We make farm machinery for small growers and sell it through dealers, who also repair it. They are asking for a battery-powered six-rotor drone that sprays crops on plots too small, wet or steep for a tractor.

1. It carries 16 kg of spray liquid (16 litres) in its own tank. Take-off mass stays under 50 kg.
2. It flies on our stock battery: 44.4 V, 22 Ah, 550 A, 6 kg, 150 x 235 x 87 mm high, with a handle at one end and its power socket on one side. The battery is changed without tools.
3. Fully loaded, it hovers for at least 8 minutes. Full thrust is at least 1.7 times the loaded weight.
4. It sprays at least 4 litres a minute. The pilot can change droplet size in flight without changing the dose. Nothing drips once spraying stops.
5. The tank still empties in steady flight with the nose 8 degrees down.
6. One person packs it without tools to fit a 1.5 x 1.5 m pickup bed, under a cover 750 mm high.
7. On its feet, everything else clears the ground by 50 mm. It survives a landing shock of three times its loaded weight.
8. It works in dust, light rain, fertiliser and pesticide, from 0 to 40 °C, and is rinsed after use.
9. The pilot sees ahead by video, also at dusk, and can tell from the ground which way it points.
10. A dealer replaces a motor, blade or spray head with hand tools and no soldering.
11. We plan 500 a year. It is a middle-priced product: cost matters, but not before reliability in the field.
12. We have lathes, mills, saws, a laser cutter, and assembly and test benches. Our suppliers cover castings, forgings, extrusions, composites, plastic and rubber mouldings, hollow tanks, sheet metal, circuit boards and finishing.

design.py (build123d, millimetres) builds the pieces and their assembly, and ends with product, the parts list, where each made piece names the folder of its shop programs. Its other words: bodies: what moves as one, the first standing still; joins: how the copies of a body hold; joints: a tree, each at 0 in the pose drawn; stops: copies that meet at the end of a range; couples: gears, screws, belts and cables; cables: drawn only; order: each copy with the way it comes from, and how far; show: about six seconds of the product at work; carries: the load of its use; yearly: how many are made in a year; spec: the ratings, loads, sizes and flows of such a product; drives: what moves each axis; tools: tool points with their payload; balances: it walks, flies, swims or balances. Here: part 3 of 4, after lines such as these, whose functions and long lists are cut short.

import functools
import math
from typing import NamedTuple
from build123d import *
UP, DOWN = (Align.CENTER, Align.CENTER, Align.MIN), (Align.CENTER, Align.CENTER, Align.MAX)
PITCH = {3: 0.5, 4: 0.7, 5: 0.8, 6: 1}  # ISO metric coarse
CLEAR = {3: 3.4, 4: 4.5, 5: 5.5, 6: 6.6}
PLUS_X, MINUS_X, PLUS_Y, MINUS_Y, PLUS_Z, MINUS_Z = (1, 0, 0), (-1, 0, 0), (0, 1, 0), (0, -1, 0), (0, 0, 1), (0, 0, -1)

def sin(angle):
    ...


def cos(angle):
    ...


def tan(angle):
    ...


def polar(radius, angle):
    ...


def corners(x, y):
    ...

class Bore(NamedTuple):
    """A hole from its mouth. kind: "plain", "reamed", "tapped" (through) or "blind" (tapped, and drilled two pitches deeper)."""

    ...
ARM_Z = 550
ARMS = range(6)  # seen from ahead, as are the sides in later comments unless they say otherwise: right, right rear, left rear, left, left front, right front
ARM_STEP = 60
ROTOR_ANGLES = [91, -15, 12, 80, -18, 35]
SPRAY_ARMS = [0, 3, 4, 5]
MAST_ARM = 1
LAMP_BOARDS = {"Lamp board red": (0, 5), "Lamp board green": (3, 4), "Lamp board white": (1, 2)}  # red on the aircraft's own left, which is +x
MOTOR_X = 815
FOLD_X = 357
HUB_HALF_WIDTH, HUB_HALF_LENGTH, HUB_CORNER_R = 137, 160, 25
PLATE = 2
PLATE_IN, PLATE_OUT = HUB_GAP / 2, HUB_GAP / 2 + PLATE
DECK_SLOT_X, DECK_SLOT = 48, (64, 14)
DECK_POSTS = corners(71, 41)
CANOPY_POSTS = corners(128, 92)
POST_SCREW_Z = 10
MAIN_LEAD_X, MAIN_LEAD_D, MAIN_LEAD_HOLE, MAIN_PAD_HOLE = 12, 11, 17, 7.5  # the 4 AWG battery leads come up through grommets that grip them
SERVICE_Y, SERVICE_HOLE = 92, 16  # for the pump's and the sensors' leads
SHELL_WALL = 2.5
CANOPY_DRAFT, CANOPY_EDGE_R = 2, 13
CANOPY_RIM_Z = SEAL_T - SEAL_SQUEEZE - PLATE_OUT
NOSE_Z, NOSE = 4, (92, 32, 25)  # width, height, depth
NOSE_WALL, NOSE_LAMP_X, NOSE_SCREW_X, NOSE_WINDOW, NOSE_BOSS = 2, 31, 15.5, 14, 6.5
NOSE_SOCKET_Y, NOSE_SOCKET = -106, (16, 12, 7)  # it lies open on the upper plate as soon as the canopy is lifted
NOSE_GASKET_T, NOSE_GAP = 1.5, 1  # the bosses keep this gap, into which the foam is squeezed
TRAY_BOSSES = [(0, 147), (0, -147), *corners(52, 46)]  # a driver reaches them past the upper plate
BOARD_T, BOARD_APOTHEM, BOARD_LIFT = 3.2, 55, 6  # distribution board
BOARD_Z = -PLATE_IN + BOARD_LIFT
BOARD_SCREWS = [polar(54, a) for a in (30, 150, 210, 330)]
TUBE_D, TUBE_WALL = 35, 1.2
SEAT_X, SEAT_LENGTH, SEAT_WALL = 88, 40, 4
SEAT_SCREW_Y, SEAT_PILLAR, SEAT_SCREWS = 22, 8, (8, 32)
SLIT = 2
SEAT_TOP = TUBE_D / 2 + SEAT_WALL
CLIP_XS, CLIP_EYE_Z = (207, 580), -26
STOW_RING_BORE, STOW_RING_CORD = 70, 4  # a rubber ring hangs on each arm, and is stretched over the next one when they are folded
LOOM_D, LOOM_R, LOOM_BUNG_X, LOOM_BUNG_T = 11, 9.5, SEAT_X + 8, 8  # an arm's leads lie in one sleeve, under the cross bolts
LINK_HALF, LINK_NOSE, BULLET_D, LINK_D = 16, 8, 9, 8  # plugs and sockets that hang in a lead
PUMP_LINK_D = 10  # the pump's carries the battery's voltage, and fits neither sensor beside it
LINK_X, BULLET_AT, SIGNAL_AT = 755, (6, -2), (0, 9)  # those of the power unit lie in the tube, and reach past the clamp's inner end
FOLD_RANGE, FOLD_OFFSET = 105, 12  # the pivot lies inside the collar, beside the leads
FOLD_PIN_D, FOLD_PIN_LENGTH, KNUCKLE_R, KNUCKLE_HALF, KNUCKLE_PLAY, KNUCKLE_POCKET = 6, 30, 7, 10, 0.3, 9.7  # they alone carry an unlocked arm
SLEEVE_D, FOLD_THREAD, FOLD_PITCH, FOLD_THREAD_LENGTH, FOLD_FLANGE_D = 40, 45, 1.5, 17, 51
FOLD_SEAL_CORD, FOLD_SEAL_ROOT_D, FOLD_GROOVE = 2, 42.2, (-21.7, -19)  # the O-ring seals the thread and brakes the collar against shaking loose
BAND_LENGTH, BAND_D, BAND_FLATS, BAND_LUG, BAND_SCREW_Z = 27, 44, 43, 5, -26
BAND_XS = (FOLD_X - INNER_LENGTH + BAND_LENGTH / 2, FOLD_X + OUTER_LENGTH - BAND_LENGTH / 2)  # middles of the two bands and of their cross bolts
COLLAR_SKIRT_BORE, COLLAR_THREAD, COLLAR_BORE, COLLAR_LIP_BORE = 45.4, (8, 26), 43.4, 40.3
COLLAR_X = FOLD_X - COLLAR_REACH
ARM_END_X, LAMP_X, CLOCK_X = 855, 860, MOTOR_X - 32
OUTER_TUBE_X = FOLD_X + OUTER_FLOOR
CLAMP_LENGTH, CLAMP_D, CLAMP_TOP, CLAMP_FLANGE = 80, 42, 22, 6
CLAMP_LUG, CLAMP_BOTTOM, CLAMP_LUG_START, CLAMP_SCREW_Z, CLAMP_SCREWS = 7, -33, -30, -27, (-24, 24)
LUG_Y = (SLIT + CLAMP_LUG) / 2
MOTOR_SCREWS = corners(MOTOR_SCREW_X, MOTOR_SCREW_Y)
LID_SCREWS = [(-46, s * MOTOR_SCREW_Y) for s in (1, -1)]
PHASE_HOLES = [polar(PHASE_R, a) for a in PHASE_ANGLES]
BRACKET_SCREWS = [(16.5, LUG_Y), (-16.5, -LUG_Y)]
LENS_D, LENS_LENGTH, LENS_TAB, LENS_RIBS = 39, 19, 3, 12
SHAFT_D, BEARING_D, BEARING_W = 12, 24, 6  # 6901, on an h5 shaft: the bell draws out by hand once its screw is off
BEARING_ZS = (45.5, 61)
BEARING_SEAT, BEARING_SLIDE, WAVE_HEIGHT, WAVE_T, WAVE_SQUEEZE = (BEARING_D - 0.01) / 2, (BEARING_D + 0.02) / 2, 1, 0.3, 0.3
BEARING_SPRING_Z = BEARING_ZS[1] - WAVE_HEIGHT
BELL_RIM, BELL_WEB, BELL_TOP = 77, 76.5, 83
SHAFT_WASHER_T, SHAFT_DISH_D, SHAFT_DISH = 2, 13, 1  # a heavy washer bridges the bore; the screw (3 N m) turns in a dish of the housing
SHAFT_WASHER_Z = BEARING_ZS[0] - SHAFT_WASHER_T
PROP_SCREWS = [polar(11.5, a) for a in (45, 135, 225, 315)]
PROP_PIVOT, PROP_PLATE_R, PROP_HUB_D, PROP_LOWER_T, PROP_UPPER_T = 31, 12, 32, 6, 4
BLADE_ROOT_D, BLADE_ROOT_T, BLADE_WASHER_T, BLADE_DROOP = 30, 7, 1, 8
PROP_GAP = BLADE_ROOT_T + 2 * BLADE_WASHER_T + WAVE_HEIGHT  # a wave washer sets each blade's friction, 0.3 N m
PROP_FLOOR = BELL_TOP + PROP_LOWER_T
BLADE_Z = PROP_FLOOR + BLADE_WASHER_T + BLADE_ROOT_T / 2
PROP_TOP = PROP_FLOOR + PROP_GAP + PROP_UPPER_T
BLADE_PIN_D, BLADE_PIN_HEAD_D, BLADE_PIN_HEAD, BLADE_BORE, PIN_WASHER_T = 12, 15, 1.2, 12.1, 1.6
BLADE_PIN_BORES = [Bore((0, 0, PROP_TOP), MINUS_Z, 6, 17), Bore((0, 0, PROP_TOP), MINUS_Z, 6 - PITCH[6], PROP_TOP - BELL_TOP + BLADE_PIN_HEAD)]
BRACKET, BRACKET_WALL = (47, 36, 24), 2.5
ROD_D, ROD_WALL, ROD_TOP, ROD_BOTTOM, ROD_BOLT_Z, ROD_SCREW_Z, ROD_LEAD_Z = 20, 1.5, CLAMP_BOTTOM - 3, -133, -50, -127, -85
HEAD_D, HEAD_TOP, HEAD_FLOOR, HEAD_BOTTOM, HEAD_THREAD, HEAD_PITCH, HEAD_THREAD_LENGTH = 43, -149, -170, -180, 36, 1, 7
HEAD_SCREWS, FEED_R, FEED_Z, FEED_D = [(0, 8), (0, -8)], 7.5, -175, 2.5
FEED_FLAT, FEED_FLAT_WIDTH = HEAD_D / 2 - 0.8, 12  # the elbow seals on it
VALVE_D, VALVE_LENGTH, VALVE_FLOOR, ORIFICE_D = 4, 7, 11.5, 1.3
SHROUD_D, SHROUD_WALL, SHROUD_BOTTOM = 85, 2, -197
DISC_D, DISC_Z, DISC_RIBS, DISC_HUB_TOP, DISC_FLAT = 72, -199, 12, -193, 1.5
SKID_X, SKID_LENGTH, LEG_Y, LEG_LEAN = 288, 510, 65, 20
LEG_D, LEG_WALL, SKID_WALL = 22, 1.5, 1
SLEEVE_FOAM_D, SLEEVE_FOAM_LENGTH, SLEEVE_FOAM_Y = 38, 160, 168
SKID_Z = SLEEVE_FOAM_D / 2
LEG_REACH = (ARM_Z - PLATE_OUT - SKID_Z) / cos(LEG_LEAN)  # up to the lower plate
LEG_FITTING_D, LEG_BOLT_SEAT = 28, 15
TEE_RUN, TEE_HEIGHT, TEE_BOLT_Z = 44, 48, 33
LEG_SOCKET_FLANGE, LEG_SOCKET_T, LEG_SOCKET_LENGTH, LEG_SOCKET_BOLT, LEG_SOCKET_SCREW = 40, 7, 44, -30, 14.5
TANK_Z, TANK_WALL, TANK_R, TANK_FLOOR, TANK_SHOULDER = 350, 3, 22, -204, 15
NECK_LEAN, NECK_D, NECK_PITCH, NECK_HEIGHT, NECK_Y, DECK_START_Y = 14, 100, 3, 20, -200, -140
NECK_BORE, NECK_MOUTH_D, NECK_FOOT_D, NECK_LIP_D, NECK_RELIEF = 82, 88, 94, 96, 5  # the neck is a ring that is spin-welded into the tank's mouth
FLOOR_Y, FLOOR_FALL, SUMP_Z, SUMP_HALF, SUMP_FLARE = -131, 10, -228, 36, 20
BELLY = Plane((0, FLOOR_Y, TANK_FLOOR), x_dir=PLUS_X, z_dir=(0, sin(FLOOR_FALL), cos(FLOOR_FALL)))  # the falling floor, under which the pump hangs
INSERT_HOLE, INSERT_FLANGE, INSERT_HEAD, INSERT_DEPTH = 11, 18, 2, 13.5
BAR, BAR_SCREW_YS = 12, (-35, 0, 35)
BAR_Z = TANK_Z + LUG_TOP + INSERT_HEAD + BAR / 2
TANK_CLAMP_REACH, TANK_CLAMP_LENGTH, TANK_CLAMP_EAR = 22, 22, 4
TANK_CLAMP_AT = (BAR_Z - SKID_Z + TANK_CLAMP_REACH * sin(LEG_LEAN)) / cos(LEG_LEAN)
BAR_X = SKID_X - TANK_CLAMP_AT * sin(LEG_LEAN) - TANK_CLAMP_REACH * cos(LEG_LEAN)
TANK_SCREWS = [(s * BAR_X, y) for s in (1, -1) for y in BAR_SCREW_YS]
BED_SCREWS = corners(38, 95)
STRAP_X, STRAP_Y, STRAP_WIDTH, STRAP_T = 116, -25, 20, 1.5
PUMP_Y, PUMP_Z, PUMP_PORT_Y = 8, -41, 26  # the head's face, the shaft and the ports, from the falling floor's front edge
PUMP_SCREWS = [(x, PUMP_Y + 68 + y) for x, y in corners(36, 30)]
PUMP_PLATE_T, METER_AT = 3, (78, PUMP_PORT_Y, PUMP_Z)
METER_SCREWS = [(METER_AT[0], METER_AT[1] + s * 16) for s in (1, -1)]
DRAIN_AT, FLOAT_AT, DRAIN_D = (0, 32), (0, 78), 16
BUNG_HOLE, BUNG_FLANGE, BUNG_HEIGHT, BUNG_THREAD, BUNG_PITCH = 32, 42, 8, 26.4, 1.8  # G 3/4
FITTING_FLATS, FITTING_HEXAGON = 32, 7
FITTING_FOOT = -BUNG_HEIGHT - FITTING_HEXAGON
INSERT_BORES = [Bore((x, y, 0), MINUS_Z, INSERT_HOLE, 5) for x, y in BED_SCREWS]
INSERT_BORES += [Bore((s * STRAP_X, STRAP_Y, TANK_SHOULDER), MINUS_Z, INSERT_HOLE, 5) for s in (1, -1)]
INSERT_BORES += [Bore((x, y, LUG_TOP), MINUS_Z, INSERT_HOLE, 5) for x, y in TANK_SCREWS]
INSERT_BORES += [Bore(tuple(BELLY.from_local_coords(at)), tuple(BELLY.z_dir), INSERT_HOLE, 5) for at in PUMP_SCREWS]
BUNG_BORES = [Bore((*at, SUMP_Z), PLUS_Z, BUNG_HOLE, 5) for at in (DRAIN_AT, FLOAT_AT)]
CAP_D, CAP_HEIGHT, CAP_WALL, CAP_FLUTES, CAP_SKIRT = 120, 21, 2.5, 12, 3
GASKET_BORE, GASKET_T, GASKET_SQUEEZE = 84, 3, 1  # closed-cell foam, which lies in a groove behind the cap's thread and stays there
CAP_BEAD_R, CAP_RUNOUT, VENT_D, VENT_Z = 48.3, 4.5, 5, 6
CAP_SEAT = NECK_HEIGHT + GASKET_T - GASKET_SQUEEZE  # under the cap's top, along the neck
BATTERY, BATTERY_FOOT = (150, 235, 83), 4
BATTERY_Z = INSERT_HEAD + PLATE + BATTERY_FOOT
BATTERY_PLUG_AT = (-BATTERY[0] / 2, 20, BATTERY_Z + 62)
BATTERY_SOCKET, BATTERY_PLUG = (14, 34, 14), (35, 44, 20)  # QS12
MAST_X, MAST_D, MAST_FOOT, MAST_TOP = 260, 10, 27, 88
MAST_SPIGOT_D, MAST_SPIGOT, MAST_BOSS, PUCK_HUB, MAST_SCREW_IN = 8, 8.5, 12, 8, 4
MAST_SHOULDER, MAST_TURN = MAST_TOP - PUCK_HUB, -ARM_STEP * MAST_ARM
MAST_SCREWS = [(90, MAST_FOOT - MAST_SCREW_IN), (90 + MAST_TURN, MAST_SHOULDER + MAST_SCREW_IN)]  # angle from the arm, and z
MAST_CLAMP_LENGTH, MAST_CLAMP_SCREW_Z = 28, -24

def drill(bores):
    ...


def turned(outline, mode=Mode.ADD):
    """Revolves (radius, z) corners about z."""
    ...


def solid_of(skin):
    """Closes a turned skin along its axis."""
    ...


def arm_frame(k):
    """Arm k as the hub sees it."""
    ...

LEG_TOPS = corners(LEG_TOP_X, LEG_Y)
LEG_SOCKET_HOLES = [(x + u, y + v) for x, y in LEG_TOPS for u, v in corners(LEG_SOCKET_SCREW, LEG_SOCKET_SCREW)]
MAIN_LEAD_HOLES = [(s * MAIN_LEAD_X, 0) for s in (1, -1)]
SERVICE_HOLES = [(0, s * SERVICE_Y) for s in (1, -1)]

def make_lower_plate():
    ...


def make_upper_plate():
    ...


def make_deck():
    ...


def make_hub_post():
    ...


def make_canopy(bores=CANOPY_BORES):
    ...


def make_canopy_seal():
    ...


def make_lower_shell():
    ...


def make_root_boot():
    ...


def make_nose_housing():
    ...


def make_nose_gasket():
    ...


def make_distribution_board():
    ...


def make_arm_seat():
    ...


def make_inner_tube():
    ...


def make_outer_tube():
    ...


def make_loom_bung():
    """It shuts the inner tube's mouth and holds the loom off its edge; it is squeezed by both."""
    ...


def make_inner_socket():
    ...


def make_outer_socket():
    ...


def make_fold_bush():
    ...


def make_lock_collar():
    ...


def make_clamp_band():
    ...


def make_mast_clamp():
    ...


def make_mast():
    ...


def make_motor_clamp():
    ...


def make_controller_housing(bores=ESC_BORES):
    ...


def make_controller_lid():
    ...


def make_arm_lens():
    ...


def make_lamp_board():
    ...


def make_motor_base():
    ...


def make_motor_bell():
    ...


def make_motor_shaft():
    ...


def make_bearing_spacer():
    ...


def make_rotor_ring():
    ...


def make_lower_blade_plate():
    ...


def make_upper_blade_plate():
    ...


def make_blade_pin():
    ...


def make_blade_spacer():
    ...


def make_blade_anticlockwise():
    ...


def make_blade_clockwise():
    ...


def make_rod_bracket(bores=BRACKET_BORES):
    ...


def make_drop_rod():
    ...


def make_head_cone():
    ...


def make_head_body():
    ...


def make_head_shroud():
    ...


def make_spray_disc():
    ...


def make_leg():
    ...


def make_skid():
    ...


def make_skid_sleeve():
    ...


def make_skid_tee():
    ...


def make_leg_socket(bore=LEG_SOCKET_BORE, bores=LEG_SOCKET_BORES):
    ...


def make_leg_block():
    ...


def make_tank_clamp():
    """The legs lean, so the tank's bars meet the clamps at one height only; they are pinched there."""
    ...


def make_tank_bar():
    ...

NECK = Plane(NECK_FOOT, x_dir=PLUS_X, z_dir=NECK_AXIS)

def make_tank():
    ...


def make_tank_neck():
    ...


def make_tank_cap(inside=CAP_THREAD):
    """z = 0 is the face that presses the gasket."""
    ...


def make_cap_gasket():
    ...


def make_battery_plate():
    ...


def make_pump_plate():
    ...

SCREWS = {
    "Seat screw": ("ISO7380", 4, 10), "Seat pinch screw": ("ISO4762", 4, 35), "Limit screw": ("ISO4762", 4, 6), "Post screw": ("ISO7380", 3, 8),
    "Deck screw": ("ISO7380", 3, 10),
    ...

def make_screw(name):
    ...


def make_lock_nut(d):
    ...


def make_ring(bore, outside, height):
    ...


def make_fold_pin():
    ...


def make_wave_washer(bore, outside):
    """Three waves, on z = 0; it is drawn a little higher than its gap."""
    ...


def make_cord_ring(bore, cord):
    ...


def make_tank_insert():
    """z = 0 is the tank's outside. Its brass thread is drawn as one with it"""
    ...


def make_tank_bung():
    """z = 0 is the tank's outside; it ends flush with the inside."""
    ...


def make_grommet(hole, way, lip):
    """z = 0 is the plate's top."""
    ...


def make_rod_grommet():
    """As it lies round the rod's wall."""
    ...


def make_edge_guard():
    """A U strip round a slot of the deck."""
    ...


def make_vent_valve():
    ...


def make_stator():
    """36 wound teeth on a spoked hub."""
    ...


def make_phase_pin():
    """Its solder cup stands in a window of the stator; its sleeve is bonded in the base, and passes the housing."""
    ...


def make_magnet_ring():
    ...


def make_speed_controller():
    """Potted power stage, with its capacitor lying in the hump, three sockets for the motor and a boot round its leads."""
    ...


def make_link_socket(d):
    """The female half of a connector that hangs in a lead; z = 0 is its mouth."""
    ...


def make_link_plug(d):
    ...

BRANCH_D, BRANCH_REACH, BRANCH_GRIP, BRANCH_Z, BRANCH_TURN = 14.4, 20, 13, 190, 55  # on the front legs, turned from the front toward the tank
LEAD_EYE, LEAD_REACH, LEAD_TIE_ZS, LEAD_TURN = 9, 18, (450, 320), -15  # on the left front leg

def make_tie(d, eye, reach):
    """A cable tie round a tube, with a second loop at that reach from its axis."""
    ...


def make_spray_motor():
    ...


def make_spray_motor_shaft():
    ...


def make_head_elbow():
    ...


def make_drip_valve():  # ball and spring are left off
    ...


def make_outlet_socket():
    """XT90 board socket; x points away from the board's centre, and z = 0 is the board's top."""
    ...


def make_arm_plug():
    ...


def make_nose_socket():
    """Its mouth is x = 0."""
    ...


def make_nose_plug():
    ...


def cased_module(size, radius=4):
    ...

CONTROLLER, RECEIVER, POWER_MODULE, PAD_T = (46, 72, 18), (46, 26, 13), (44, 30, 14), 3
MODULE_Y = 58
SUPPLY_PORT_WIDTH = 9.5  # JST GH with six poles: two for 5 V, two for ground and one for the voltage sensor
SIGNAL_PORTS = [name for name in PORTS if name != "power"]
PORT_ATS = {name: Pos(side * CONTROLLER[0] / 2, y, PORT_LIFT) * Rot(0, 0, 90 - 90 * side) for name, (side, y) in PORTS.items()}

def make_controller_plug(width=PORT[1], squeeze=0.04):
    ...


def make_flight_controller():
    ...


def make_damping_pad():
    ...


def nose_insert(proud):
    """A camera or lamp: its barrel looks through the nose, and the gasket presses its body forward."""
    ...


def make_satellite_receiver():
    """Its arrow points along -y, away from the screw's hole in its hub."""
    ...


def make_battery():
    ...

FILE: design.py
def make_battery_plug():
    depth, width, height = BATTERY_SOCKET
    with BuildPart() as plug:
        Box(depth, width + 0.04, height, align=(Align.MIN, Align.CENTER, Align.CENTER))
        Box(*BATTERY_PLUG, align=(Align.MAX, Align.CENTER, Align.CENTER))
    return plug.part


STRAP_SEAT = TANK_SHOULDER + INSERT_HEAD
STRAP_SLOPE = [(BATTERY[0] / 2 - 1.5, BATTERY_Z + BATTERY[2] - 0.3), (STRAP_X - INSERT_FLANGE / 2, STRAP_SEAT)]  # it is drawn tight over the pack


def make_strap_buckle():
    """About the strap's underside, which runs along x."""
    with BuildPart() as buckle:
        with BuildSketch(Plane.XY.offset(-2)):
            RectangleRounded(30, STRAP_WIDTH + 6, 3)
        extrude(amount=7)
        with Locations((2, 0, 5)):
            Box(22, STRAP_WIDTH - 2, 2, align=UP)  # the cam's lever
        Box(30, STRAP_WIDTH + 1, STRAP_T, align=UP, mode=Mode.SUBTRACT)
    return buckle.part


def make_battery_strap():
    seat = STRAP_SEAT
    right = [*STRAP_SLOPE, (STRAP_X + 7, seat)]
    over = [(x + STRAP_T * lean, z + STRAP_T) for (x, z), lean in zip(right, (0.7, 0.7, 0))]
    with BuildPart() as strap:
        with BuildSketch(Plane.XZ):
            Polygon(*right, *over[::-1], *[(-x, z) for x, z in over + right[::-1]], align=None)
        extrude(amount=STRAP_WIDTH / 2, both=True)
        drill([Bore((s * STRAP_X, 0, seat), PLUS_Z, CLEAR[5], 2) for s in (1, -1)])
    return strap.part


PUMP_TOP = -INSERT_HEAD - PUMP_PLATE_T
PUMP_FOOT, PUMP_PORT = 4, 52


def make_pump():
    """Head, motor and foot, about the shaft; y = 0 is the head's face."""
    top = PUMP_TOP - PUMP_Z
    with BuildPart() as pump:
        with BuildSketch(Plane.XZ):
            RectangleRounded(58, 56, 5)
        extrude(amount=-44)
        with BuildSketch(Plane.XZ):
            RectangleRounded(46, 47, 3)  # valve cover
        extrude(amount=1.5)
        with Locations(Plane((0, 44, 0), z_dir=PLUS_Y)):
            Cylinder(25, 79, align=UP)
        with Locations((0, 52, top)):
            Box(84, 104, PUMP_FOOT, align=DOWN)
            Box(36, 96, top - 20, align=DOWN)
        with Locations((0, 20, -27)):
            Box(38, 34, 6, align=DOWN)  # pressure switch
        with Locations(Plane((0, PUMP_PORT_Y - PUMP_Y, 0), z_dir=PLUS_X)):
            Cylinder(10, 80)
            Cylinder(8.5, 2 * PUMP_PORT)
        drill([Bore((s * PUMP_PORT, PUMP_PORT_Y - PUMP_Y, 0), (-s, 0, 0), d, 18) for s, d in ((1, 8.2), (-1, 12.2))])
        drill([Bore((x, y - PUMP_Y, top), MINUS_Z, CLEAR[5], PUMP_FOOT) for x, y in PUMP_SCREWS])
        drill([Bore((0, 34, 0), PLUS_Y, 26.2, 80), Bore((0, 114, 0), PLUS_Y, 8.1, 9)])
    return pump.part


def make_pump_rotor():
    with BuildPart() as rotor:
        with Locations(Plane((0, 50, 0), z_dir=PLUS_Y)):
            Cylinder(13, 63.9, align=UP)
            Cylinder(4, 72, align=UP)
        with Locations(Plane((1.5, 34.1, 0), z_dir=PLUS_Y)):
            Cylinder(8, 16, align=UP)  # eccentric
    return rotor.part


METER_HALF = 16


def make_flowmeter():
    top = PUMP_TOP - METER_AT[2]
    with BuildPart() as meter:
        with Locations((0, 0, top)):
            Box(12, 40, 3, align=DOWN)
            Cylinder(11, top + 9, align=DOWN)
        Cylinder(7, 2 * METER_HALF, rotation=(0, 90, 0))
        drill([Bore((-METER_HALF, 0, 0), PLUS_X, 8.2, METER_HALF),
               Bore((0, 0, 0), PLUS_X, 8, METER_HALF)] + [Bore((0, y - METER_AT[1], top), MINUS_Z, CLEAR[3], 3) for x, y in METER_SCREWS])
    return meter.part


def bung_plug():
    """The hexagon and thread of a fitting that screws into a bung; z = 0 is the tank's outside."""
    with BuildPart() as plug:
        with BuildSketch(Plane.XY.offset(FITTING_FOOT)):
            RegularPolygon(FITTING_FLATS / 2, 6, major_radius=False)
        extrude(amount=FITTING_HEXAGON)
        with Locations((0, 0, TANK_WALL)):
            Cylinder(BUNG_THREAD / 2, TANK_WALL + BUNG_HEIGHT, align=DOWN)
    return plug.part


def make_strainer():
    """Its basket passes the bung, and is open from the sump's floor up."""
    tail, top = FITTING_FOOT - 11, TANK_WALL + 30
    with BuildPart() as strainer:
        add(bung_plug())
        turned(solid_of([(DRAIN_D / 2, tail), (DRAIN_D / 2, TANK_WALL), (11.5, TANK_WALL), (11, top)]))
        turned(solid_of([(5, tail), (5, 0), (9.5, TANK_WALL), (9, top - 2)]), Mode.SUBTRACT)
        with Locations((0, 0, TANK_WALL)):
            with PolarLocations(10, 12):
                Box(5, 2.4, 26, align=UP, mode=Mode.SUBTRACT)  # its mesh is left off
    return strainer.part


DRAIN_PORT = (-26, -23)


def make_drain_elbow():
    with BuildPart() as elbow:
        with BuildSketch():
            RegularPolygon(13, 6, major_radius=False)
        extrude(amount=-8)
        Cylinder(11, 33, align=DOWN)
        with Locations(Plane((0, 0, DRAIN_PORT[1]), z_dir=MINUS_X)):
            Cylinder(9, -DRAIN_PORT[0], align=UP)
        drill([Bore((0, 0, 0), MINUS_Z, DRAIN_D, 15), Bore((0, 0, 0), MINUS_Z, 10, 29), Bore((DRAIN_PORT[0], 0, DRAIN_PORT[1]), PLUS_X, 12.2, 17),
               Bore((DRAIN_PORT[0], 0, DRAIN_PORT[1]), PLUS_X, 10, 27)])
    return elbow.part


FLOAT_NIPPLE = FITTING_FOOT - 6


def make_float_switch():
    with BuildPart() as switch:
        add(bung_plug())
        turned(solid_of([(4, FLOAT_NIPPLE), (4, TANK_WALL + 2), (10, TANK_WALL + 2), (10, TANK_WALL + 18), (4, TANK_WALL + 18), (4, TANK_WALL + 30)]))
    return switch.part


TEE_PORT, TEE_BACK, TEE_STEM = 19, 10, 15


def make_hose_tee():
    """Its stem plugs into the flowmeter."""
    with BuildPart() as tee:
        with Locations(Plane((-TEE_BACK, 0, 0), z_dir=PLUS_X)):
            Cylinder(7.2, TEE_BACK + TEE_PORT, align=UP)
            Cylinder(4, TEE_STEM, align=DOWN)
        with Locations(Plane((0, 0, 0), z_dir=PLUS_Y)):
            Cylinder(7, TEE_PORT, align=UP)
        drill([Bore((TEE_PORT, 0, 0), MINUS_X, 8.2, TEE_PORT + 5), Bore((0, 0, 0), MINUS_X, 6, TEE_BACK + TEE_STEM),
               Bore((0, TEE_PORT, 0), MINUS_Y, 8, TEE_PORT)])
    return tee.part


BRANCH_PORTS = [((0, 0, -20), 8), ((0, -6.5, 20), 6), ((0, 6.5, 20), 6)]  # mouths and their hoses


def make_hose_branch():
    """Push-in Y piece."""
    with BuildPart() as branch:
        Box(12, 22, 10)
        for (x, y, z), d in BRANCH_PORTS:
            with Locations(Plane((x, y, 0), z_dir=(0, 0, z))):
                Cylinder(d / 2 + 3.2, abs(z), align=UP)
        Box(5, 16, 6, mode=Mode.SUBTRACT)
        drill([Bore(at, (0, 0, -math.copysign(1, at[2])), d + 0.2, 18) for at, d in BRANCH_PORTS])
    return branch.part


# ---- Where the copies stand
def facing(at, way):
    """A screw or nut that bears at that point, with its head toward way."""
    return Location(Plane(at, z_dir=way))


def along_arm(x):
    return Location(Plane((x, 0, 0), x_dir=PLUS_Y, z_dir=PLUS_X))


def hand(k):
    return "anticlockwise" if k % 2 == 0 else "clockwise"


HUB, TANK, MOTOR = Pos(0, 0, ARM_Z), Pos(0, 0, TANK_Z), Pos(MOTOR_X, 0, 0)
ARM_AT = [HUB * arm_frame(k) for k in ARMS]
ROTOR_AT = [ARM_AT[k] * MOTOR * Rot(0, 0, ROTOR_ANGLES[k] - ARM_STEP * k) for k in ARMS]
NOSE_AT = HUB * Location(Plane((0, (NOSE_Z - CANOPY_RIM_Z) * tan(CANOPY_DRAFT) - HUB_HALF_LENGTH, NOSE_Z), x_dir=PLUS_X,
                               z_dir=(0, -cos(CANOPY_DRAFT), sin(CANOPY_DRAFT))).offset(NOSE_GAP))
GEAR_AT = [Rot(0, 0, turn) * Pos(SKID_X, 0, SKID_Z) * Rot(0, -LEG_LEAN, 0) for turn in (0, 180)]
PIVOTS = [Rot(0, 0, turn) * Pos(PROP_PIVOT, 0, 0) for turn in (0, 180)]
LEGS = [Pos(0, s * LEG_Y, 0) for s in (1, -1)]
CANOPY_FACE = HUB_HALF_WIDTH - (POST_SCREW_Z - CANOPY_RIM_Z) * tan(CANOPY_DRAFT)
ROD_SEAT = BRACKET[1] / 2 - (ROD_BOLT_Z - CLAMP_BOTTOM + BRACKET[2]) * tan(1)
BELLY_AT = TANK * Location(BELLY)
HOSE_TEE_AT = Pos((BELLY_AT * Pos(METER_AT)).position) * Pos(METER_HALF + TEE_BACK + 1, 0, 0)
NOSE_SOCKET_AT = Pos(0, NOSE_SOCKET_Y, PLATE_OUT) * Rot(0, 0, -90)
BULLET_LINKS = [Pos(0, s * BULLET_AT[0], BULLET_AT[1]) * along_arm(LINK_X) for s in (1, -1)]
SIGNAL_LINK, SPRAY_LINK = Pos(0, *SIGNAL_AT) * along_arm(LINK_X), facing((10, 46, -62), MINUS_Z)
SERVICE_LINKS = {"pump": facing((-118, -68, 136), (4, 2, -1.5)), "float": facing((-112, -22, 140), (1, 1.5, -0.25)), "meter": facing((-30, -158, 137), PLUS_X)}
STOW_RINGS = [(FOLD_X - 26, FOLD_FLANGE_D), (185, TUBE_D), (700, TUBE_D), (FOLD_X - 26, FOLD_FLANGE_D), (225, TUBE_D), (225, TUBE_D)]  # x, and what it hangs on
FRONT_LEGS = [Pos(s * SKID_X, -LEG_Y, SKID_Z) * Rot(0, -s * LEG_LEAN, 0) for s in (1, -1)]  # right and left, with -y to the front
BRANCH_TIES = [leg * Pos(0, 0, BRANCH_Z - BRANCH_GRIP) * Rot(0, 0, -s * BRANCH_TURN) for s, leg in zip((1, -1), FRONT_LEGS)]
BRANCH_ATS = [tie * Pos(0, -BRANCH_REACH, BRANCH_GRIP) * Rot(0, 0, s * 90) for s, tie in zip((1, -1), BRANCH_TIES)]
LEAD_TIES = [FRONT_LEGS[1] * Pos(0, 0, z) * Rot(0, 0, LEAD_TURN) for z in LEAD_TIE_ZS]
STRAP_TOP, STRAP_FOOT = (Vector(x, STRAP_Y, z) for x, z in STRAP_SLOPE)
STRAP_WAY = STRAP_FOOT - STRAP_TOP

ON_ARM = {
    "Arm seat": [along_arm(SEAT_X)],
    "Seat screw": [facing((SEAT_X + x, y, z * PLATE_OUT), (0, 0, z)) for y, z in ((-SEAT_SCREW_Y, 1), (-SEAT_SCREW_Y, -1), (SEAT_SCREW_Y, -1))
                   for x in SEAT_SCREWS],
    "Seat pinch screw": [Pos(SEAT_X + x, SEAT_SCREW_Y, PLATE_OUT) for x in SEAT_SCREWS],
    "Limit screw": [Pos(SEAT_X + SEAT_LENGTH / 2, 0, SEAT_TOP)],
    "Root boot": [Pos(HUB_HALF_WIDTH, 0, 0)],
    "Inner tube": [along_arm(SEAT_X)],
    "Outer tube": [along_arm(OUTER_TUBE_X)],
    "Hose clip": [along_arm(x) for x in CLIP_XS],
    "Inner socket": [along_arm(FOLD_X)],
    "Outer socket": [along_arm(FOLD_X) * Rot(180, 0, 0)],
    "Fold pin": [Pos(FOLD_X, FOLD_OFFSET, -FOLD_PIN_LENGTH / 2)],
    "Fold bush": [Pos(FOLD_X, FOLD_OFFSET, 0)],
    "Fold seal": [along_arm(FOLD_X + sum(FOLD_GROOVE) / 2)],
    "Lock collar": [along_arm(COLLAR_X)],
    "Loom bung": [along_arm(LOOM_BUNG_X)],
    # the minus pair lies the other way round, so that a power unit can't be plugged in reversed
    **{f"Bullet {half}": [BULLET_LINKS[0] * Rot(180, 0, 0), BULLET_LINKS[1]] for half in ("socket", "plug")},
    **{f"Signal {half}": [SIGNAL_LINK] for half in ("socket", "plug")},
    "Clamp band": [along_arm(x) for x in BAND_XS],
    "Band screw": [facing((x, -SLIT / 2 - BAND_LUG, BAND_SCREW_Z), MINUS_Y) for x in BAND_XS],
    "Cross bolt": [facing((x, BAND_FLATS / 2, 0), PLUS_Y) for x in BAND_XS],
    "Cross bolt nut": [facing((x, -BAND_FLATS / 2, 0), MINUS_Y) for x in BAND_XS],
    "Motor clamp": [along_arm(MOTOR_X)],
    "Clamp screw": [facing((MOTOR_X + x, -SLIT / 2 - CLAMP_LUG, CLAMP_SCREW_Z), MINUS_Y) for x in CLAMP_SCREWS],
    "Clocking screw": [facing((CLOCK_X, CLAMP_D / 2, 0), PLUS_Y)],
    "Controller lid": [MOTOR * Pos(0, 0, CLAMP_TOP)],
    "Lid screw": [MOTOR * facing((x, y, CLAMP_TOP), MINUS_Z) for x, y in LID_SCREWS],
    "Motor screw": [MOTOR * facing((x, y, CLAMP_TOP - CLAMP_FLANGE), MINUS_Z) for x, y in MOTOR_SCREWS],
    **{name: [MOTOR] for name in ("Controller housing", "Speed controller", "Motor base", "Stator")},
    "Phase pin": [MOTOR * Pos(x, y, 0) for x, y in PHASE_HOLES],
    "Bearing outer ring": [MOTOR * Pos(0, 0, z) for z in BEARING_ZS],
    "Bearing spring": [MOTOR * Pos(0, 0, BEARING_SPRING_Z)],
    "Arm lens": [along_arm(ARM_END_X)],
    "Lens screw": [facing((ARM_END_X + LENS_TAB, s * LUG_Y, CLAMP_SCREW_Z), PLUS_X) for s in (1, -1)],
}
ON_ROTOR = {
    **{name: [Pos()] for name in ("Motor bell", "Motor shaft", "Bearing spacer", "Rotor ring", "Magnet ring")},
    "Bearing inner ring": [Pos(0, 0, z) for z in BEARING_ZS],
    "Shaft washer": [Pos(0, 0, SHAFT_WASHER_Z)],
    "Shaft screw": [facing((0, 0, SHAFT_WASHER_Z), MINUS_Z)],
    "Lower blade plate": [Pos(0, 0, BELL_TOP)],
    "Blade spacer": [Pos(0, 0, PROP_FLOOR)],
    "Upper blade plate": [Pos(0, 0, PROP_TOP - PROP_UPPER_T)],
    "Propeller screw": [Pos(x, y, PROP_TOP) for x, y in PROP_SCREWS],
    "Blade pin": PIVOTS,
    "Pin washer": [at * Pos(0, 0, PROP_TOP) for at in PIVOTS],
    "Blade bolt": [at * Pos(0, 0, PROP_TOP + PIN_WASHER_T) for at in PIVOTS],
    "Blade washer": [at * Pos(0, 0, z) for z in (PROP_FLOOR, BLADE_Z + BLADE_ROOT_T / 2) for at in PIVOTS],
    "Blade spring": [at * Pos(0, 0, PROP_FLOOR + PROP_GAP - WAVE_HEIGHT) for at in PIVOTS],
}
ON_HEAD = {
    **{name: [Pos()] for name in ("Rod bracket", "Drop rod", "Head cone", "Head body", "Head shroud", "Spray disc", "Spray motor", "Spray motor shaft")},
    "Bracket screw": [facing((x, y, ROD_TOP), MINUS_Z) for x, y in BRACKET_SCREWS],
    "Rod bolt": [facing((0, -ROD_SEAT, ROD_BOLT_Z), MINUS_Y)],
    "Rod nut": [facing((0, ROD_SEAT, ROD_BOLT_Z), PLUS_Y)],
    "Rod grommet": [Pos(0, 0, ROD_LEAD_Z)],
    "Rod screw": [facing((ROD_D / 2, 0, ROD_SCREW_Z), PLUS_X)],
    "Head screw": [facing((x, y, HEAD_BOTTOM - SHROUD_WALL), MINUS_Z) for x, y in HEAD_SCREWS],
    "Disc nut": [facing((0, 0, DISC_Z - 2), MINUS_Z)],
    "Head elbow": [Location(Plane((-FEED_FLAT, 0, FEED_Z), x_dir=PLUS_Z, z_dir=MINUS_X))],
    "Drip valve": [facing((VALVE_FLOOR - VALVE_LENGTH - FEED_FLAT, 0, FEED_Z), PLUS_X)],
    **{f"Spray {half}": [SPRAY_LINK] for half in ("socket", "plug")},
}
ON_GEAR = {
    "Skid": [Rot(90, 0, 0)],
    "Skid sleeve": [Pos(0, s * SLEEVE_FOAM_Y, 0) * Rot(90, 0, 0) for s in (1, -1)],
    "Skid tee": LEGS,
    "Leg": LEGS,
    "Tank clamp": [at * Pos(0, 0, TANK_CLAMP_AT) for at in LEGS],
    "Leg socket": [at * Pos(0, 0, LEG_REACH) for at in LEGS],
    "Leg bolt": [at * facing((LEG_BOLT_SEAT, 0, z), PLUS_X) for z in (0, TEE_BOLT_Z)
                 for at in LEGS] + [facing((0, s * (LEG_Y + LEG_BOLT_SEAT), LEG_REACH + LEG_SOCKET_BOLT), (0, s, 0)) for s in (1, -1)],
    "Leg nut": [at * facing((-LEG_BOLT_SEAT, 0, z), MINUS_X) for z in (0, TEE_BOLT_Z)
                for at in LEGS] + [facing((0, s * (LEG_Y - LEG_BOLT_SEAT), LEG_REACH + LEG_SOCKET_BOLT), (0, -s, 0)) for s in (1, -1)],
}
ON_HUB = {
    "Lower plate": [Pos(0, 0, -PLATE_OUT)],
    "Upper plate": [Pos(0, 0, PLATE_IN)],
    "Deck": [Pos(0, 0, PLATE_OUT)],
    "Hub post": [Pos(x, y, 0) * Rot(0, 0, 0 if x > 0 else 180) for x, y in DECK_POSTS + CANOPY_POSTS],
    "Post screw": [facing((x, y, -PLATE_OUT), MINUS_Z) for x, y in DECK_POSTS + CANOPY_POSTS] + [Pos(x, y, PLATE_OUT) for x, y in CANOPY_POSTS],
    "Deck screw": [Pos(x, y, PLATE_OUT + PLATE) for x, y in DECK_POSTS],
    "Leg block": [Pos(x, y, 0) for x, y in LEG_TOPS],
    "Socket screw": [Pos(x, y, PLATE_OUT) for x, y in LEG_SOCKET_HOLES],
    "Board standoff": [Pos(x, y, -PLATE_OUT) for x, y in BOARD_SCREWS],
    "Distribution board": [Pos(0, 0, BOARD_Z)],
    "Board screw": [Pos(x, y, BOARD_Z + BOARD_T) for x, y in BOARD_SCREWS],
    "Outlet socket": [Rot(0, 0, ARM_STEP * k) * Pos(0, 0, BOARD_Z + BOARD_T) for k in ARMS],
    "Arm plug": [Rot(0, 0, ARM_STEP * k) * Pos(0, 0, BOARD_Z + BOARD_T) for k in ARMS],
    "Main lead grommet": [Pos(x, y, -PLATE_IN) for x, y in MAIN_LEAD_HOLES],
    "Service grommet": [Pos(x, y, -PLATE_IN) for x, y in SERVICE_HOLES],
    "Edge guard": [Pos(s * DECK_SLOT_X, 0, PLATE_OUT) for s in (1, -1)],
    "Damping pad": [Pos(0, 0, PLATE_OUT + PLATE)],
    "Flight controller": [Pos(0, 0, PLATE_OUT + PLATE + PAD_T)],
    "Controller plug": [Pos(0, 0, PLATE_OUT + PLATE + PAD_T) * PORT_ATS[name] for name in SIGNAL_PORTS],
    "Module plug": [Pos(0, 0, PLATE_OUT + PLATE + PAD_T) * PORT_ATS["power"]],
    **{f"Nose {half}": [NOSE_SOCKET_AT] for half in ("socket", "plug")},
    "Radio receiver": [Pos(0, MODULE_Y, PLATE_OUT + PLATE)],
    "Power module": [Pos(0, -MODULE_Y, PLATE_OUT + PLATE)],
    "Lower shell": [Pos(0, 0, -PLATE_OUT)],
    "Shell screw": [Pos(x, y, -PLATE_IN) for x, y in TRAY_BOSSES],
    "Canopy seal": [Pos(0, 0, -PLATE_OUT)],
    "Canopy": [Pos()],
    "Canopy screw": [facing((math.copysign(CANOPY_FACE + 0.1, x), y, POST_SCREW_Z), (x, 0, 0)) for x, y in CANOPY_POSTS],
}
ON_TANK = {
    "Tank": [Pos()],
    "Tank insert": [facing(b.at, tuple(-v for v in b.along)) for b in INSERT_BORES],
    "Tank neck": [Location(NECK)],
    "Cap gasket": [Location(NECK.offset(CAP_SEAT - GASKET_T))],
    "Tank cap": [Location(NECK.offset(CAP_SEAT))],
    "Vent valve": [Location(NECK.offset(CAP_SEAT))],
    "Battery plate": [Pos(0, 0, INSERT_HEAD)],
    "Bed screw": [Pos(x, y, INSERT_HEAD + PLATE) for x, y in BED_SCREWS],
    "Battery": [Pos(0, 0, BATTERY_Z)],
    "Battery plug": [Pos(BATTERY_PLUG_AT)],
    "Battery strap": [Pos(0, STRAP_Y, 0)],
    "Strap buckle": [Location(Plane(STRAP_TOP + 0.62 * STRAP_WAY, x_dir=STRAP_WAY, z_dir=STRAP_WAY.cross(Vector(PLUS_Y))))],
    "Strap screw": [Pos(s * STRAP_X, STRAP_Y, STRAP_SEAT + STRAP_T) for s in (1, -1)],
    "Tank bung": [Pos(b.at) for b in BUNG_BORES],
    "Strainer": [Pos(*DRAIN_AT, SUMP_Z)],
    "Drain elbow": [Pos(*DRAIN_AT, SUMP_Z + FITTING_FOOT)],
    "Float switch": [Pos(*FLOAT_AT, SUMP_Z)],
}
ON_BELLY = {
    "Pump plate": [Pos(0, 0, PUMP_TOP)],
    **{name: [Pos(0, PUMP_Y, PUMP_Z)] for name in ("Pump", "Pump rotor")},
    "Pump screw": [facing((x, y, PUMP_TOP - PUMP_FOOT), MINUS_Z) for x, y in PUMP_SCREWS],
    "Flowmeter": [Pos(METER_AT)],
    "Meter screw": [facing((x, y, PUMP_TOP - 3), MINUS_Z) for x, y in METER_SCREWS],
}
PLACES = {
    **{name: [ARM_AT[k] * at for k in ARMS for at in places] for name, places in ON_ARM.items()},
    **{name: [ROTOR_AT[k] * at for k in ARMS for at in places] for name, places in ON_ROTOR.items()},
    **{name: [ARM_AT[k] * MOTOR * at for k in SPRAY_ARMS for at in places] for name, places in ON_HEAD.items()},
    **{name: [side * at for side in GEAR_AT for at in places] for name, places in ON_GEAR.items()},
    **{name: [HUB * at for at in places] for name, places in ON_HUB.items()},
    **{name: [TANK * at for at in places] for name, places in ON_TANK.items()},
    **{name: [BELLY_AT * at for at in places] for name, places in ON_BELLY.items()},
    **{f"Service {half}": [SERVICE_LINKS["float"], SERVICE_LINKS["meter"]] for half in ("socket", "plug")},
    **{f"Pump {half}": [SERVICE_LINKS["pump"]] for half in ("socket", "plug")},
    "Stow ring": [ARM_AT[k] * Pos(0, 0, (d - STOW_RING_BORE) / 2) * along_arm(x) for k, (x, d) in enumerate(STOW_RINGS)],
    **{f"Blade {hand(first)}": [ROTOR_AT[k] * at * Pos(0, 0, BLADE_Z) for k in ARMS[first::2] for at in PIVOTS] for first in (0, 1)},
    **{name: [ARM_AT[k] * along_arm(LAMP_X) for k in owners] for name, owners in LAMP_BOARDS.items()},
    "Nose housing": [NOSE_AT],
    "Nose gasket": [NOSE_AT * Pos(0, 0, -NOSE_GAP)],
    "Camera": [NOSE_AT],
    "Nose lamp": [NOSE_AT * Pos(s * NOSE_LAMP_X, 0, 0) for s in (1, -1)],
    "Nose screw": [NOSE_AT * facing((s * NOSE_SCREW_X, 0, -SHELL_WALL - NOSE_GAP), MINUS_Z) for s in (1, -1)],
    "Mast clamp": [ARM_AT[MAST_ARM] * along_arm(MAST_X)],
    "Mast clamp screw": [ARM_AT[MAST_ARM] * facing((MAST_X, -SLIT / 2 - BAND_LUG, MAST_CLAMP_SCREW_Z), MINUS_Y)],
    "Mast": [ARM_AT[MAST_ARM] * Pos(MAST_X, 0, 0)],
    "Mast screw": [ARM_AT[MAST_ARM] * Pos(MAST_X, 0, 0) * facing((*polar(MAST_BOSS / 2, a), z), (*polar(1, a), 0)) for a, z in MAST_SCREWS],
    "Satellite receiver": [ARM_AT[MAST_ARM] * Pos(MAST_X, 0, MAST_TOP) * Rot(0, 0, MAST_TURN)],
    "Tank bar": [Pos(s * BAR_X, 0, BAR_Z) for s in (1, -1)],
    "Tank screw": [Pos(x, y, BAR_Z + BAR / 2) for x, y in TANK_SCREWS],
    "Bar screw": [facing((x, y, BAR_Z), (0, y, 0)) for x, y in corners(BAR_X, LEG_Y + SLIT / 2 + TANK_CLAMP_EAR)],
    "Hose tee": [HOSE_TEE_AT],
    "Hose branch": BRANCH_ATS,
    "Branch tie": BRANCH_TIES,
    "Lead tie": LEAD_TIES,
}


def copies(name, piece):
    return [at * piece for at in PLACES[name]]


if __name__ == "__main__":
    assembly = Compound(children=[
        *copies("Arm seat", make_arm_seat()),  # Arm seat
        *copies("Seat screw", make_screw("Seat screw")),  # Seat screw
        *copies("Seat pinch screw", make_screw("Seat pinch screw")),  # Seat pinch screw
        *copies("Limit screw", make_screw("Limit screw")),  # Limit screw
        *copies("Root boot", make_root_boot()),  # Root boot
        *copies("Inner tube", make_inner_tube()),  # Inner tube
        *copies("Outer tube", make_outer_tube()),  # Outer tube
        *copies("Hose clip", make_tie(TUBE_D, 7.2, -CLIP_EYE_Z)),  # Hose clip
        *copies("Stow ring", make_cord_ring(STOW_RING_BORE, STOW_RING_CORD)),  # Stow ring
        *copies("Loom bung", make_loom_bung()),  # Loom bung
        *copies("Bullet socket", make_link_socket(BULLET_D)),  # Bullet socket
        *copies("Bullet plug", make_link_plug(BULLET_D)),  # Bullet plug
        *copies("Signal socket", make_link_socket(LINK_D)),  # Signal socket
        *copies("Signal plug", make_link_plug(LINK_D)),  # Signal plug
        *copies("Inner socket", make_inner_socket()),  # Inner socket
        *copies("Outer socket", make_outer_socket()),  # Outer socket
        *copies("Fold pin", make_fold_pin()),  # Fold pin
        *copies("Fold bush", make_fold_bush()),  # Fold bush
        *copies("Fold seal", make_cord_ring(FOLD_SEAL_ROOT_D - 0.4, FOLD_SEAL_CORD)),  # Fold seal
        *copies("Lock collar", make_lock_collar()),  # Lock collar

        *copies("Clamp band", make_clamp_band()),  # Clamp band
        *copies("Band screw", make_screw("Band screw")),  # Band screw
        *copies("Cross bolt", make_screw("Cross bolt")),  # Cross bolt
        *copies("Cross bolt nut", make_lock_nut(4)),  # Cross bolt nut
        *copies("Motor clamp", make_motor_clamp()),  # Motor clamp
        *copies("Clamp screw", make_screw("Clamp screw")),  # Clamp screw
        *copies("Clocking screw", make_screw("Clocking screw")),  # Clocking screw
        *copies("Controller lid", make_controller_lid()),  # Controller lid
        *copies("Lid screw", make_screw("Lid screw")),  # Lid screw
        *copies("Motor screw", make_screw("Motor screw")),  # Motor screw
        *copies("Controller housing", make_controller_housing()),  # Controller housing
        *copies("Speed controller", make_speed_controller()),  # Speed controller
        *copies("Motor base", make_motor_base()),  # Motor base
        *copies("Stator", make_stator()),  # Stator
        *copies("Phase pin", make_phase_pin()),  # Phase pin
        *copies("Bearing outer ring", make_ring(16.3, BEARING_D, BEARING_W)),  # Bearing outer ring
        *copies("Bearing spring", make_wave_washer(19.4, 23.6)),  # Bearing spring
        *copies("Arm lens", make_arm_lens()),  # Arm lens
        *copies("Lamp board red", make_lamp_board()),  # Lamp board red
        *copies("Lamp board green", make_lamp_board()),  # Lamp board green
        *copies("Lamp board white", make_lamp_board()),  # Lamp board white
        *copies("Lens screw", make_screw("Lens screw")),  # Lens screw
        *copies("Motor bell", make_motor_bell()),  # Motor bell
        *copies("Motor shaft", make_motor_shaft()),  # Motor shaft
        *copies("Bearing spacer", make_bearing_spacer()),  # Bearing spacer
        *copies("Rotor ring", make_rotor_ring()),  # Rotor ring
        *copies("Magnet ring", make_magnet_ring()),  # Magnet ring
        *copies("Bearing inner ring", make_ring(SHAFT_D, 15.8, BEARING_W)),  # Bearing inner ring
        *copies("Shaft washer", make_ring(5.3, 15, SHAFT_WASHER_T)),  # Shaft washer
        *copies("Shaft screw", make_screw("Shaft screw")),  # Shaft screw
        *copies("Lower blade plate", make_lower_blade_plate()),  # Lower blade plate
        *copies("Blade spacer", make_blade_spacer()),  # Blade spacer
        *copies("Upper blade plate", make_upper_blade_plate()),  # Upper blade plate
        *copies("Propeller screw", make_screw("Propeller screw")),  # Propeller screw
        *copies("Blade pin", make_blade_pin()),  # Blade pin
        *copies("Pin washer", make_ring(6.4, 18, PIN_WASHER_T)),  # Pin washer
        *copies("Blade bolt", make_screw("Blade bolt")),  # Blade bolt
        *copies("Blade washer", make_ring(12.2, 24, BLADE_WASHER_T)),  # Blade washer
        *copies("Blade spring", make_wave_washer(12.4, 20)),  # Blade spring
        *copies("Rod bracket", make_rod_bracket()),  # Rod bracket
        *copies("Drop rod", make_drop_rod()),  # Drop rod
        *copies("Head cone", make_head_cone()),  # Head cone
        *copies("Head body", make_head_body()),  # Head body
        *copies("Head shroud", make_head_shroud()),  # Head shroud
        *copies("Spray disc", make_spray_disc()),  # Spray disc
        *copies("Spray motor", make_spray_motor()),  # Spray motor
        *copies("Spray motor shaft", make_spray_motor_shaft()),  # Spray motor shaft
        *copies("Bracket screw", make_screw("Bracket screw")),  # Bracket screw
        *copies("Rod bolt", make_screw("Rod bolt")),  # Rod bolt
        *copies("Rod nut", make_lock_nut(3)),  # Rod nut
        *copies("Rod grommet", make_rod_grommet()),  # Rod grommet
        *copies("Rod screw", make_screw("Rod screw")),  # Rod screw
        *copies("Head screw", make_screw("Head screw")),  # Head screw
        *copies("Disc nut", make_lock_nut(4)),  # Disc nut
        *copies("Head elbow", make_head_elbow()),  # Head elbow
        *copies("Drip valve", make_drip_valve()),  # Drip valve
        *copies("Spray socket", make_link_socket(LINK_D)),  # Spray socket
        *copies("Spray plug", make_link_plug(LINK_D)),  # Spray plug
        *copies("Skid", make_skid()),  # Skid
        *copies("Skid sleeve", make_skid_sleeve()),  # Skid sleeve
        *copies("Skid tee", make_skid_tee()),  # Skid tee
        *copies("Leg", make_leg()),  # Leg
        *copies("Tank clamp", make_tank_clamp()),  # Tank clamp
        *copies("Leg socket", make_leg_socket()),  # Leg socket
        *copies("Leg bolt", make_screw("Leg bolt")),  # Leg bolt
        *copies("Leg nut", make_lock_nut(4)),  # Leg nut
        *copies("Lower plate", make_lower_plate()),  # Lower plate
        *copies("Upper plate", make_upper_plate()),  # Upper plate
        *copies("Deck", make_deck()),  # Deck
        *copies("Hub post", make_hub_post()),  # Hub post
        *copies("Post screw", make_screw("Post screw")),  # Post screw
        *copies("Deck screw", make_screw("Deck screw")),  # Deck screw
        *copies("Leg block", make_leg_block()),  # Leg block
        *copies("Socket screw", make_screw("Socket screw")),  # Socket screw
        *copies("Board standoff", make_ring(3, 4.2, PLATE + BOARD_LIFT)),  # Board standoff
        *copies("Distribution board", make_distribution_board()),  # Distribution board
        *copies("Board screw", make_screw("Board screw")),  # Board screw
        *copies("Outlet socket", make_outlet_socket()),  # Outlet socket
        *copies("Arm plug", make_arm_plug()),  # Arm plug
        *copies("Main lead grommet", make_grommet(MAIN_LEAD_HOLE, MAIN_LEAD_D, 1.5)),  # Main lead grommet
        *copies("Service grommet", make_grommet(SERVICE_HOLE, 12, 2)),  # Service grommet
        *copies("Edge guard", make_edge_guard()),  # Edge guard
        *copies("Damping pad", make_damping_pad()),  # Damping pad
        *copies("Flight controller", make_flight_controller()),  # Flight controller
        *copies("Controller plug", make_controller_plug()),  # Controller plug
        *copies("Module plug", make_controller_plug(SUPPLY_PORT_WIDTH)),  # Module plug
        *copies("Nose socket", make_nose_socket()),  # Nose socket
        *copies("Nose plug", make_nose_plug()),  # Nose plug
        *copies("Radio receiver", cased_module(RECEIVER)),  # Radio receiver
        *copies("Power module", cased_module(POWER_MODULE)),  # Power module
        *copies("Lower shell", make_lower_shell()),  # Lower shell
        *copies("Shell screw", make_screw("Shell screw")),  # Shell screw
        *copies("Canopy seal", make_canopy_seal()),  # Canopy seal
        *copies("Canopy", make_canopy()),  # Canopy
        *copies("Canopy screw", make_screw("Canopy screw")),  # Canopy screw
        *copies("Tank", make_tank()),  # Tank
        *copies("Tank insert", make_tank_insert()),  # Tank insert
        *copies("Tank bung", make_tank_bung()),  # Tank bung
        *copies("Tank neck", make_tank_neck()),  # Tank neck
        *copies("Cap gasket", make_cap_gasket()),  # Cap gasket
        *copies("Tank cap", make_tank_cap()),  # Tank cap
        *copies("Vent valve", make_vent_valve()),  # Vent valve
        *copies("Battery plate", make_battery_plate()),  # Battery plate
        *copies("Bed screw", make_screw("Bed screw")),  # Bed screw
        *copies("Battery", make_battery()),  # Battery
        *copies("Battery plug", make_battery_plug()),  # Battery plug
        *copies("Battery strap", make_battery_strap()),  # Battery strap
        *copies("Strap buckle", make_strap_buckle()),  # Strap buckle
        *copies("Strap screw", make_screw("Strap screw")),  # Strap screw
        *copies("Strainer", make_strainer()),  # Strainer
        *copies("Drain elbow", make_drain_elbow()),  # Drain elbow
        *copies("Float switch", make_float_switch()),  # Float switch
        *copies("Blade anticlockwise", make_blade_anticlockwise()),  # Blade anticlockwise
        *copies("Blade clockwise", make_blade_clockwise()),  # Blade clockwise
        *copies("Nose housing", make_nose_housing()),  # Nose housing
        *copies("Nose gasket", make_nose_gasket()),  # Nose gasket
        *copies("Camera", nose_insert(2)),  # Camera
        *copies("Nose lamp", nose_insert(0.5)),  # Nose lamp
        *copies("Nose screw", make_screw("Nose screw")),  # Nose screw
        *copies("Mast clamp", make_mast_clamp()),  # Mast clamp
        *copies("Mast clamp screw", make_screw("Mast clamp screw")),  # Mast clamp screw
        *copies("Mast", make_mast()),  # Mast
        *copies("Mast screw", make_screw("Mast screw")),  # Mast screw
        *copies("Satellite receiver", make_satellite_receiver()),  # Satellite receiver
        *copies("Tank bar", make_tank_bar()),  # Tank bar
        *copies("Tank screw", make_screw("Tank screw")),  # Tank screw
        *copies("Bar screw", make_screw("Bar screw")),  # Bar screw
        *copies("Pump plate", make_pump_plate()),  # Pump plate
        *copies("Pump", make_pump()),  # Pump
        *copies("Pump rotor", make_pump_rotor()),  # Pump rotor
        *copies("Pump screw", make_screw("Pump screw")),  # Pump screw
        *copies("Flowmeter", make_flowmeter()),  # Flowmeter
        *copies("Meter screw", make_screw("Meter screw")),  # Meter screw
        *copies("Hose tee", make_hose_tee()),  # Hose tee
        *copies("Hose branch", make_hose_branch()),  # Hose branch
        *copies("Branch tie", make_tie(LEG_D, BRANCH_D, BRANCH_REACH)),  # Branch tie
        *copies("Lead tie", make_tie(LEG_D, LEAD_EYE, LEAD_REACH)),  # Lead tie
        *copies("Service socket", make_link_socket(LINK_D)),  # Service socket
        *copies("Service plug", make_link_plug(LINK_D)),  # Service plug
        *copies("Pump socket", make_link_socket(PUMP_LINK_D)),  # Pump socket
        *copies("Pump plug", make_link_plug(PUMP_LINK_D)),  # Pump plug
    ])


# ---- The product
def made(name, material, finish, **more):
    return name, {"folder": name.lower().replace(" ", "_"), "material": material, "finish": finish, **more}


def bought(name, sold_as, material=None, finish="stainless steel", grams=None, **more):
    return name, {"bought": sold_as, "finish": finish, **({"material": material, "grams": grams} if grams else {}), **more}


def thread(male, d, pitch, start, end):
    return {"male": male, "d": d, "pitch": pitch, "from": list(start), "to": list(end)}


def axial(male, d, pitch, z0, z1):
    return [thread(male, d, pitch, (0, 0, z0), (0, 0, z1))]


ALLOY, DIE_CAST, NYLON, SHEET = "aluminium 6061-T6", "aluminium A380", "PA6-GF30", "aluminium 5052-H32"
BLACK, BLACK_PAINT, BLACK_METAL, SILVER, RED, WHITE = "#1b1c20 plastic", "#1b1c20 paint", "#202329 anodised", "#cfd2d6 paint", "#ee2a3c plastic", "#eeeeec plastic"
SPRAY_MOTOR = "sealed brushless atomiser motor 28 x 26 with driver and PWM speed input, 48 V 50 W"
PUMP = "brushless motor with diaphragm pump head, pressure switch and driver, 48 V 60 W, 5 L/min, 3.5 bar, IP67"
STRAP = "lashing strap, 20 mm polyester webbing with eyelets and cam buckle, 1 kN"
MOTOR_KIT = "frameless outer-rotor brushless motor 8318, 36N42P, 120 KV, 50 V 3000 W"
SEALED = "sealed keyed in-line connector, 3 poles, 60 V 5 A, IP67"
PIECES = dict([
    made("Canopy", "ASA", RED), made("Lower shell", "ASA", BLACK), made("Nose housing", "ASA", BLACK), made("Root boot", "rubber EPDM", "black rubber"),
    *[made(name, "foam", "black rubber") for name in ("Canopy seal", "Nose gasket", "Loom bung", "Cap gasket")],
    *[made(name, ALLOY, BLACK_METAL) for name in ("Lower plate", "Upper plate", "Deck", "Skid", "Drop rod", "Mast")],
    *[made(name, "aluminium 7075-T6", BLACK_METAL) for name in ("Inner tube", "Outer tube", "Leg")],
    *[made(name, ALLOY, BLACK_METAL) for name in ("Hub post", "Arm seat", "Clamp band", "Mast clamp", "Tank clamp", "Tank bar", "Pump plate", "Leg block")],
    made("Inner socket", DIE_CAST, BLACK_PAINT, threads=axial(True, FOLD_THREAD, FOLD_PITCH, -FOLD_THREAD_LENGTH, 0)),
    made("Outer socket", DIE_CAST, BLACK_PAINT), made("Leg socket", DIE_CAST, BLACK_PAINT), made("Fold bush", "acetal (POM)", BLACK),
    made("Lock collar", ALLOY, BLACK_METAL, threads=axial(False, FOLD_THREAD, FOLD_PITCH, *COLLAR_THREAD)),
    made("Blade pin", "stainless steel 304", "stainless steel", threads=axial(False, 6, PITCH[6], PROP_TOP, PROP_TOP - BLADE_PIN_BORES[0].depth)),
    *[made(name, ALLOY, "aluminium") for name in ("Motor clamp", "Controller lid", "Blade spacer", "Bearing spacer")],
    *[made(name, "aluminium 7075-T6", "aluminium") for name in ("Lower blade plate", "Upper blade plate")],
    *[made(name, DIE_CAST, SILVER) for name in ("Controller housing", "Motor base", "Motor bell")],
    made("Motor shaft", "stainless steel 420", "stainless steel"), made("Rotor ring", "mild steel S235", "#101012 paint"),
    made("Blade anticlockwise", NYLON, "#252b3a plastic"), made("Blade clockwise", NYLON, "#252b3a plastic"),
    made("Arm lens", "PC", "clear"), made("Distribution board", "FR4", "green plastic"),
    *[made(name, "FR4", finish) for name, finish in zip(LAMP_BOARDS, (RED, "green plastic", "white plastic"))],
    *[made(name, NYLON, BLACK) for name in ("Rod bracket", "Skid tee", "Head shroud", "Spray disc")],
    made("Head cone", ALLOY, BLACK_METAL, threads=axial(False, HEAD_THREAD, HEAD_PITCH, HEAD_TOP, HEAD_TOP + 8)),
    made("Head body", ALLOY, "#8d9299 anodised", threads=axial(True, HEAD_THREAD, HEAD_PITCH, HEAD_TOP + 2, HEAD_TOP + HEAD_THREAD_LENGTH)),
    made("Skid sleeve", "foam", "#2e3038 rubber"), made("Battery plate", SHEET, BLACK_METAL),
    made("Tank", "HDPE", WHITE), made("Tank neck", "HDPE", WHITE, threads=axial(True, NECK_D, NECK_PITCH, NECK_RELIEF, NECK_HEIGHT - 4.5)),
    made("Tank cap", "PP", "#121216 plastic", threads=axial(False, NECK_D, NECK_PITCH, CAP_WALL - CAP_HEIGHT, -CAP_RUNOUT)),
    # Screws are stainless A2-70, but the blade bolts are plated steel 10.9; every screw in a metal thread is set with medium threadlocker, which no join names
    *[bought(name, f"{standard} {'' if standard == 'TAPPING' else 'M'}{d}x{length}", finish="zinc steel" if name == "Blade bolt" else "stainless steel")
      for name, (standard, d, length) in SCREWS.items()],
    *[bought(name, "ISO10511 M4") for name in ("Cross bolt nut", "Leg nut", "Disc nut")], bought("Rod nut", "ISO10511 M3"),
    bought("Fold pin", f"hardened dowel pin {FOLD_PIN_D} m6 x {FOLD_PIN_LENGTH}, stainless steel C1, ISO 8734", "stainless steel 420", "stainless steel", 6.1),
    bought("Board standoff", f"STANDOFF M3x{PLATE + BOARD_LIFT}"),
    bought("Bearing outer ring", "BEARING 6901"), bought("Bearing inner ring", "BEARING 6901"),  # 6901-2RS; balls and seals are left off
    bought("Shaft washer", "heavy washer DIN 7349 M5, 15 x 2, 200 HV", "stainless steel 304", "stainless steel", 2.4),
    bought("Blade washer", "nylon shim washer 12.2 x 24 x 1", "PA6", "white plastic", 0.4),
    bought("Pin washer", "large washer ISO 7093 M6, 18 x 1.6", "stainless steel 304", "stainless steel", 2.8),
    bought("Blade spring", "stainless wave washer 12.4 x 20 x 0.3, 80 N at 1.0", "spring steel", "stainless steel", 0.5, flexible=True),
    bought("Bearing spring", "bearing preload wave washer 19.4 x 23.6 x 0.3, 35 N at 1.0", "spring steel", "steel", 0.3, flexible=True),
    bought("Fold seal", "O-ring 41 x 2, EPDM 70 Shore A, greased", "rubber EPDM", "black rubber", 0.5),
    bought("Stow ring", f"rubber ring {STOW_RING_BORE} x {STOW_RING_CORD}", "rubber EPDM", "black rubber", 3.4),
    bought("Tank insert", "closed spin-weld boss with moulded-in brass thread M5, flange 18, for an 11 mm hole", "HDPE", WHITE, 4,
           threads=axial(False, 5, 0.8, INSERT_HEAD, -INSERT_DEPTH)),
    bought("Tank bung", "flush spin-weld fitting G3/4, for a 32 mm hole", "HDPE", WHITE, 6, threads=axial(False, BUNG_THREAD, BUNG_PITCH, -BUNG_HEIGHT, TANK_WALL)),
    bought("Main lead grommet", "gripping grommet for an 11 mm lead, hole 17, 2 mm sheet", "rubber", "black rubber", 1.2, flexible=True),
    bought("Service grommet", "rubber grommet for a 16 mm hole, 16 x 12, 2 mm panel", "rubber", "black rubber", 1.3, flexible=True),
    bought("Rod grommet", "soft grommet for a tube's wall of 1.5 mm, hole 8, bore 5", "rubber", "black rubber", 0.4, flexible=True),
    bought("Edge guard", "rubber edge strip for 2 mm sheet, 145 long", "rubber", "black rubber", 1.5),
    bought("Vent valve", "cross-slit vent valve for a 5 mm hole, opens either way at 10 mbar", "rubber FKM", "black rubber", 0.4),
    *[bought(name, "double-loop nylon cable tie 4.8 x 200", "PA6", BLACK, 1.2) for name in ("Branch tie", "Lead tie")],
    bought("Hose clip", "nylon cable-tie clip with hose eye, for 35 mm tube", "PA6", BLACK, 1.5),
    bought("Stator", MOTOR_KIT, "electrical steel", "copper", 390), bought("Magnet ring", MOTOR_KIT, "magnet", "nickel", 100),
    bought("Speed controller", "potted field-oriented speed controller, 14S, 50 V 80 A, with bullet sockets and a 5 V lamp outlet", "epoxy", BLACK, 85),
    bought("Phase pin", "sleeved gold-plated bullet pin, 4 mm, 80 A", "brass", "brass", 2.5),
    *[bought(f"Bullet {half}", f"XT150 sleeved bullet {half}, 60 A, 130 A peak", "PA6", BLACK, 4) for half in ("socket", "plug")],
    *[bought(f"{use} {half}", f"{SEALED}, {half}", "PA6", BLACK, 1.5) for use in ("Signal", "Spray", "Service") for half in ("socket", "plug")],
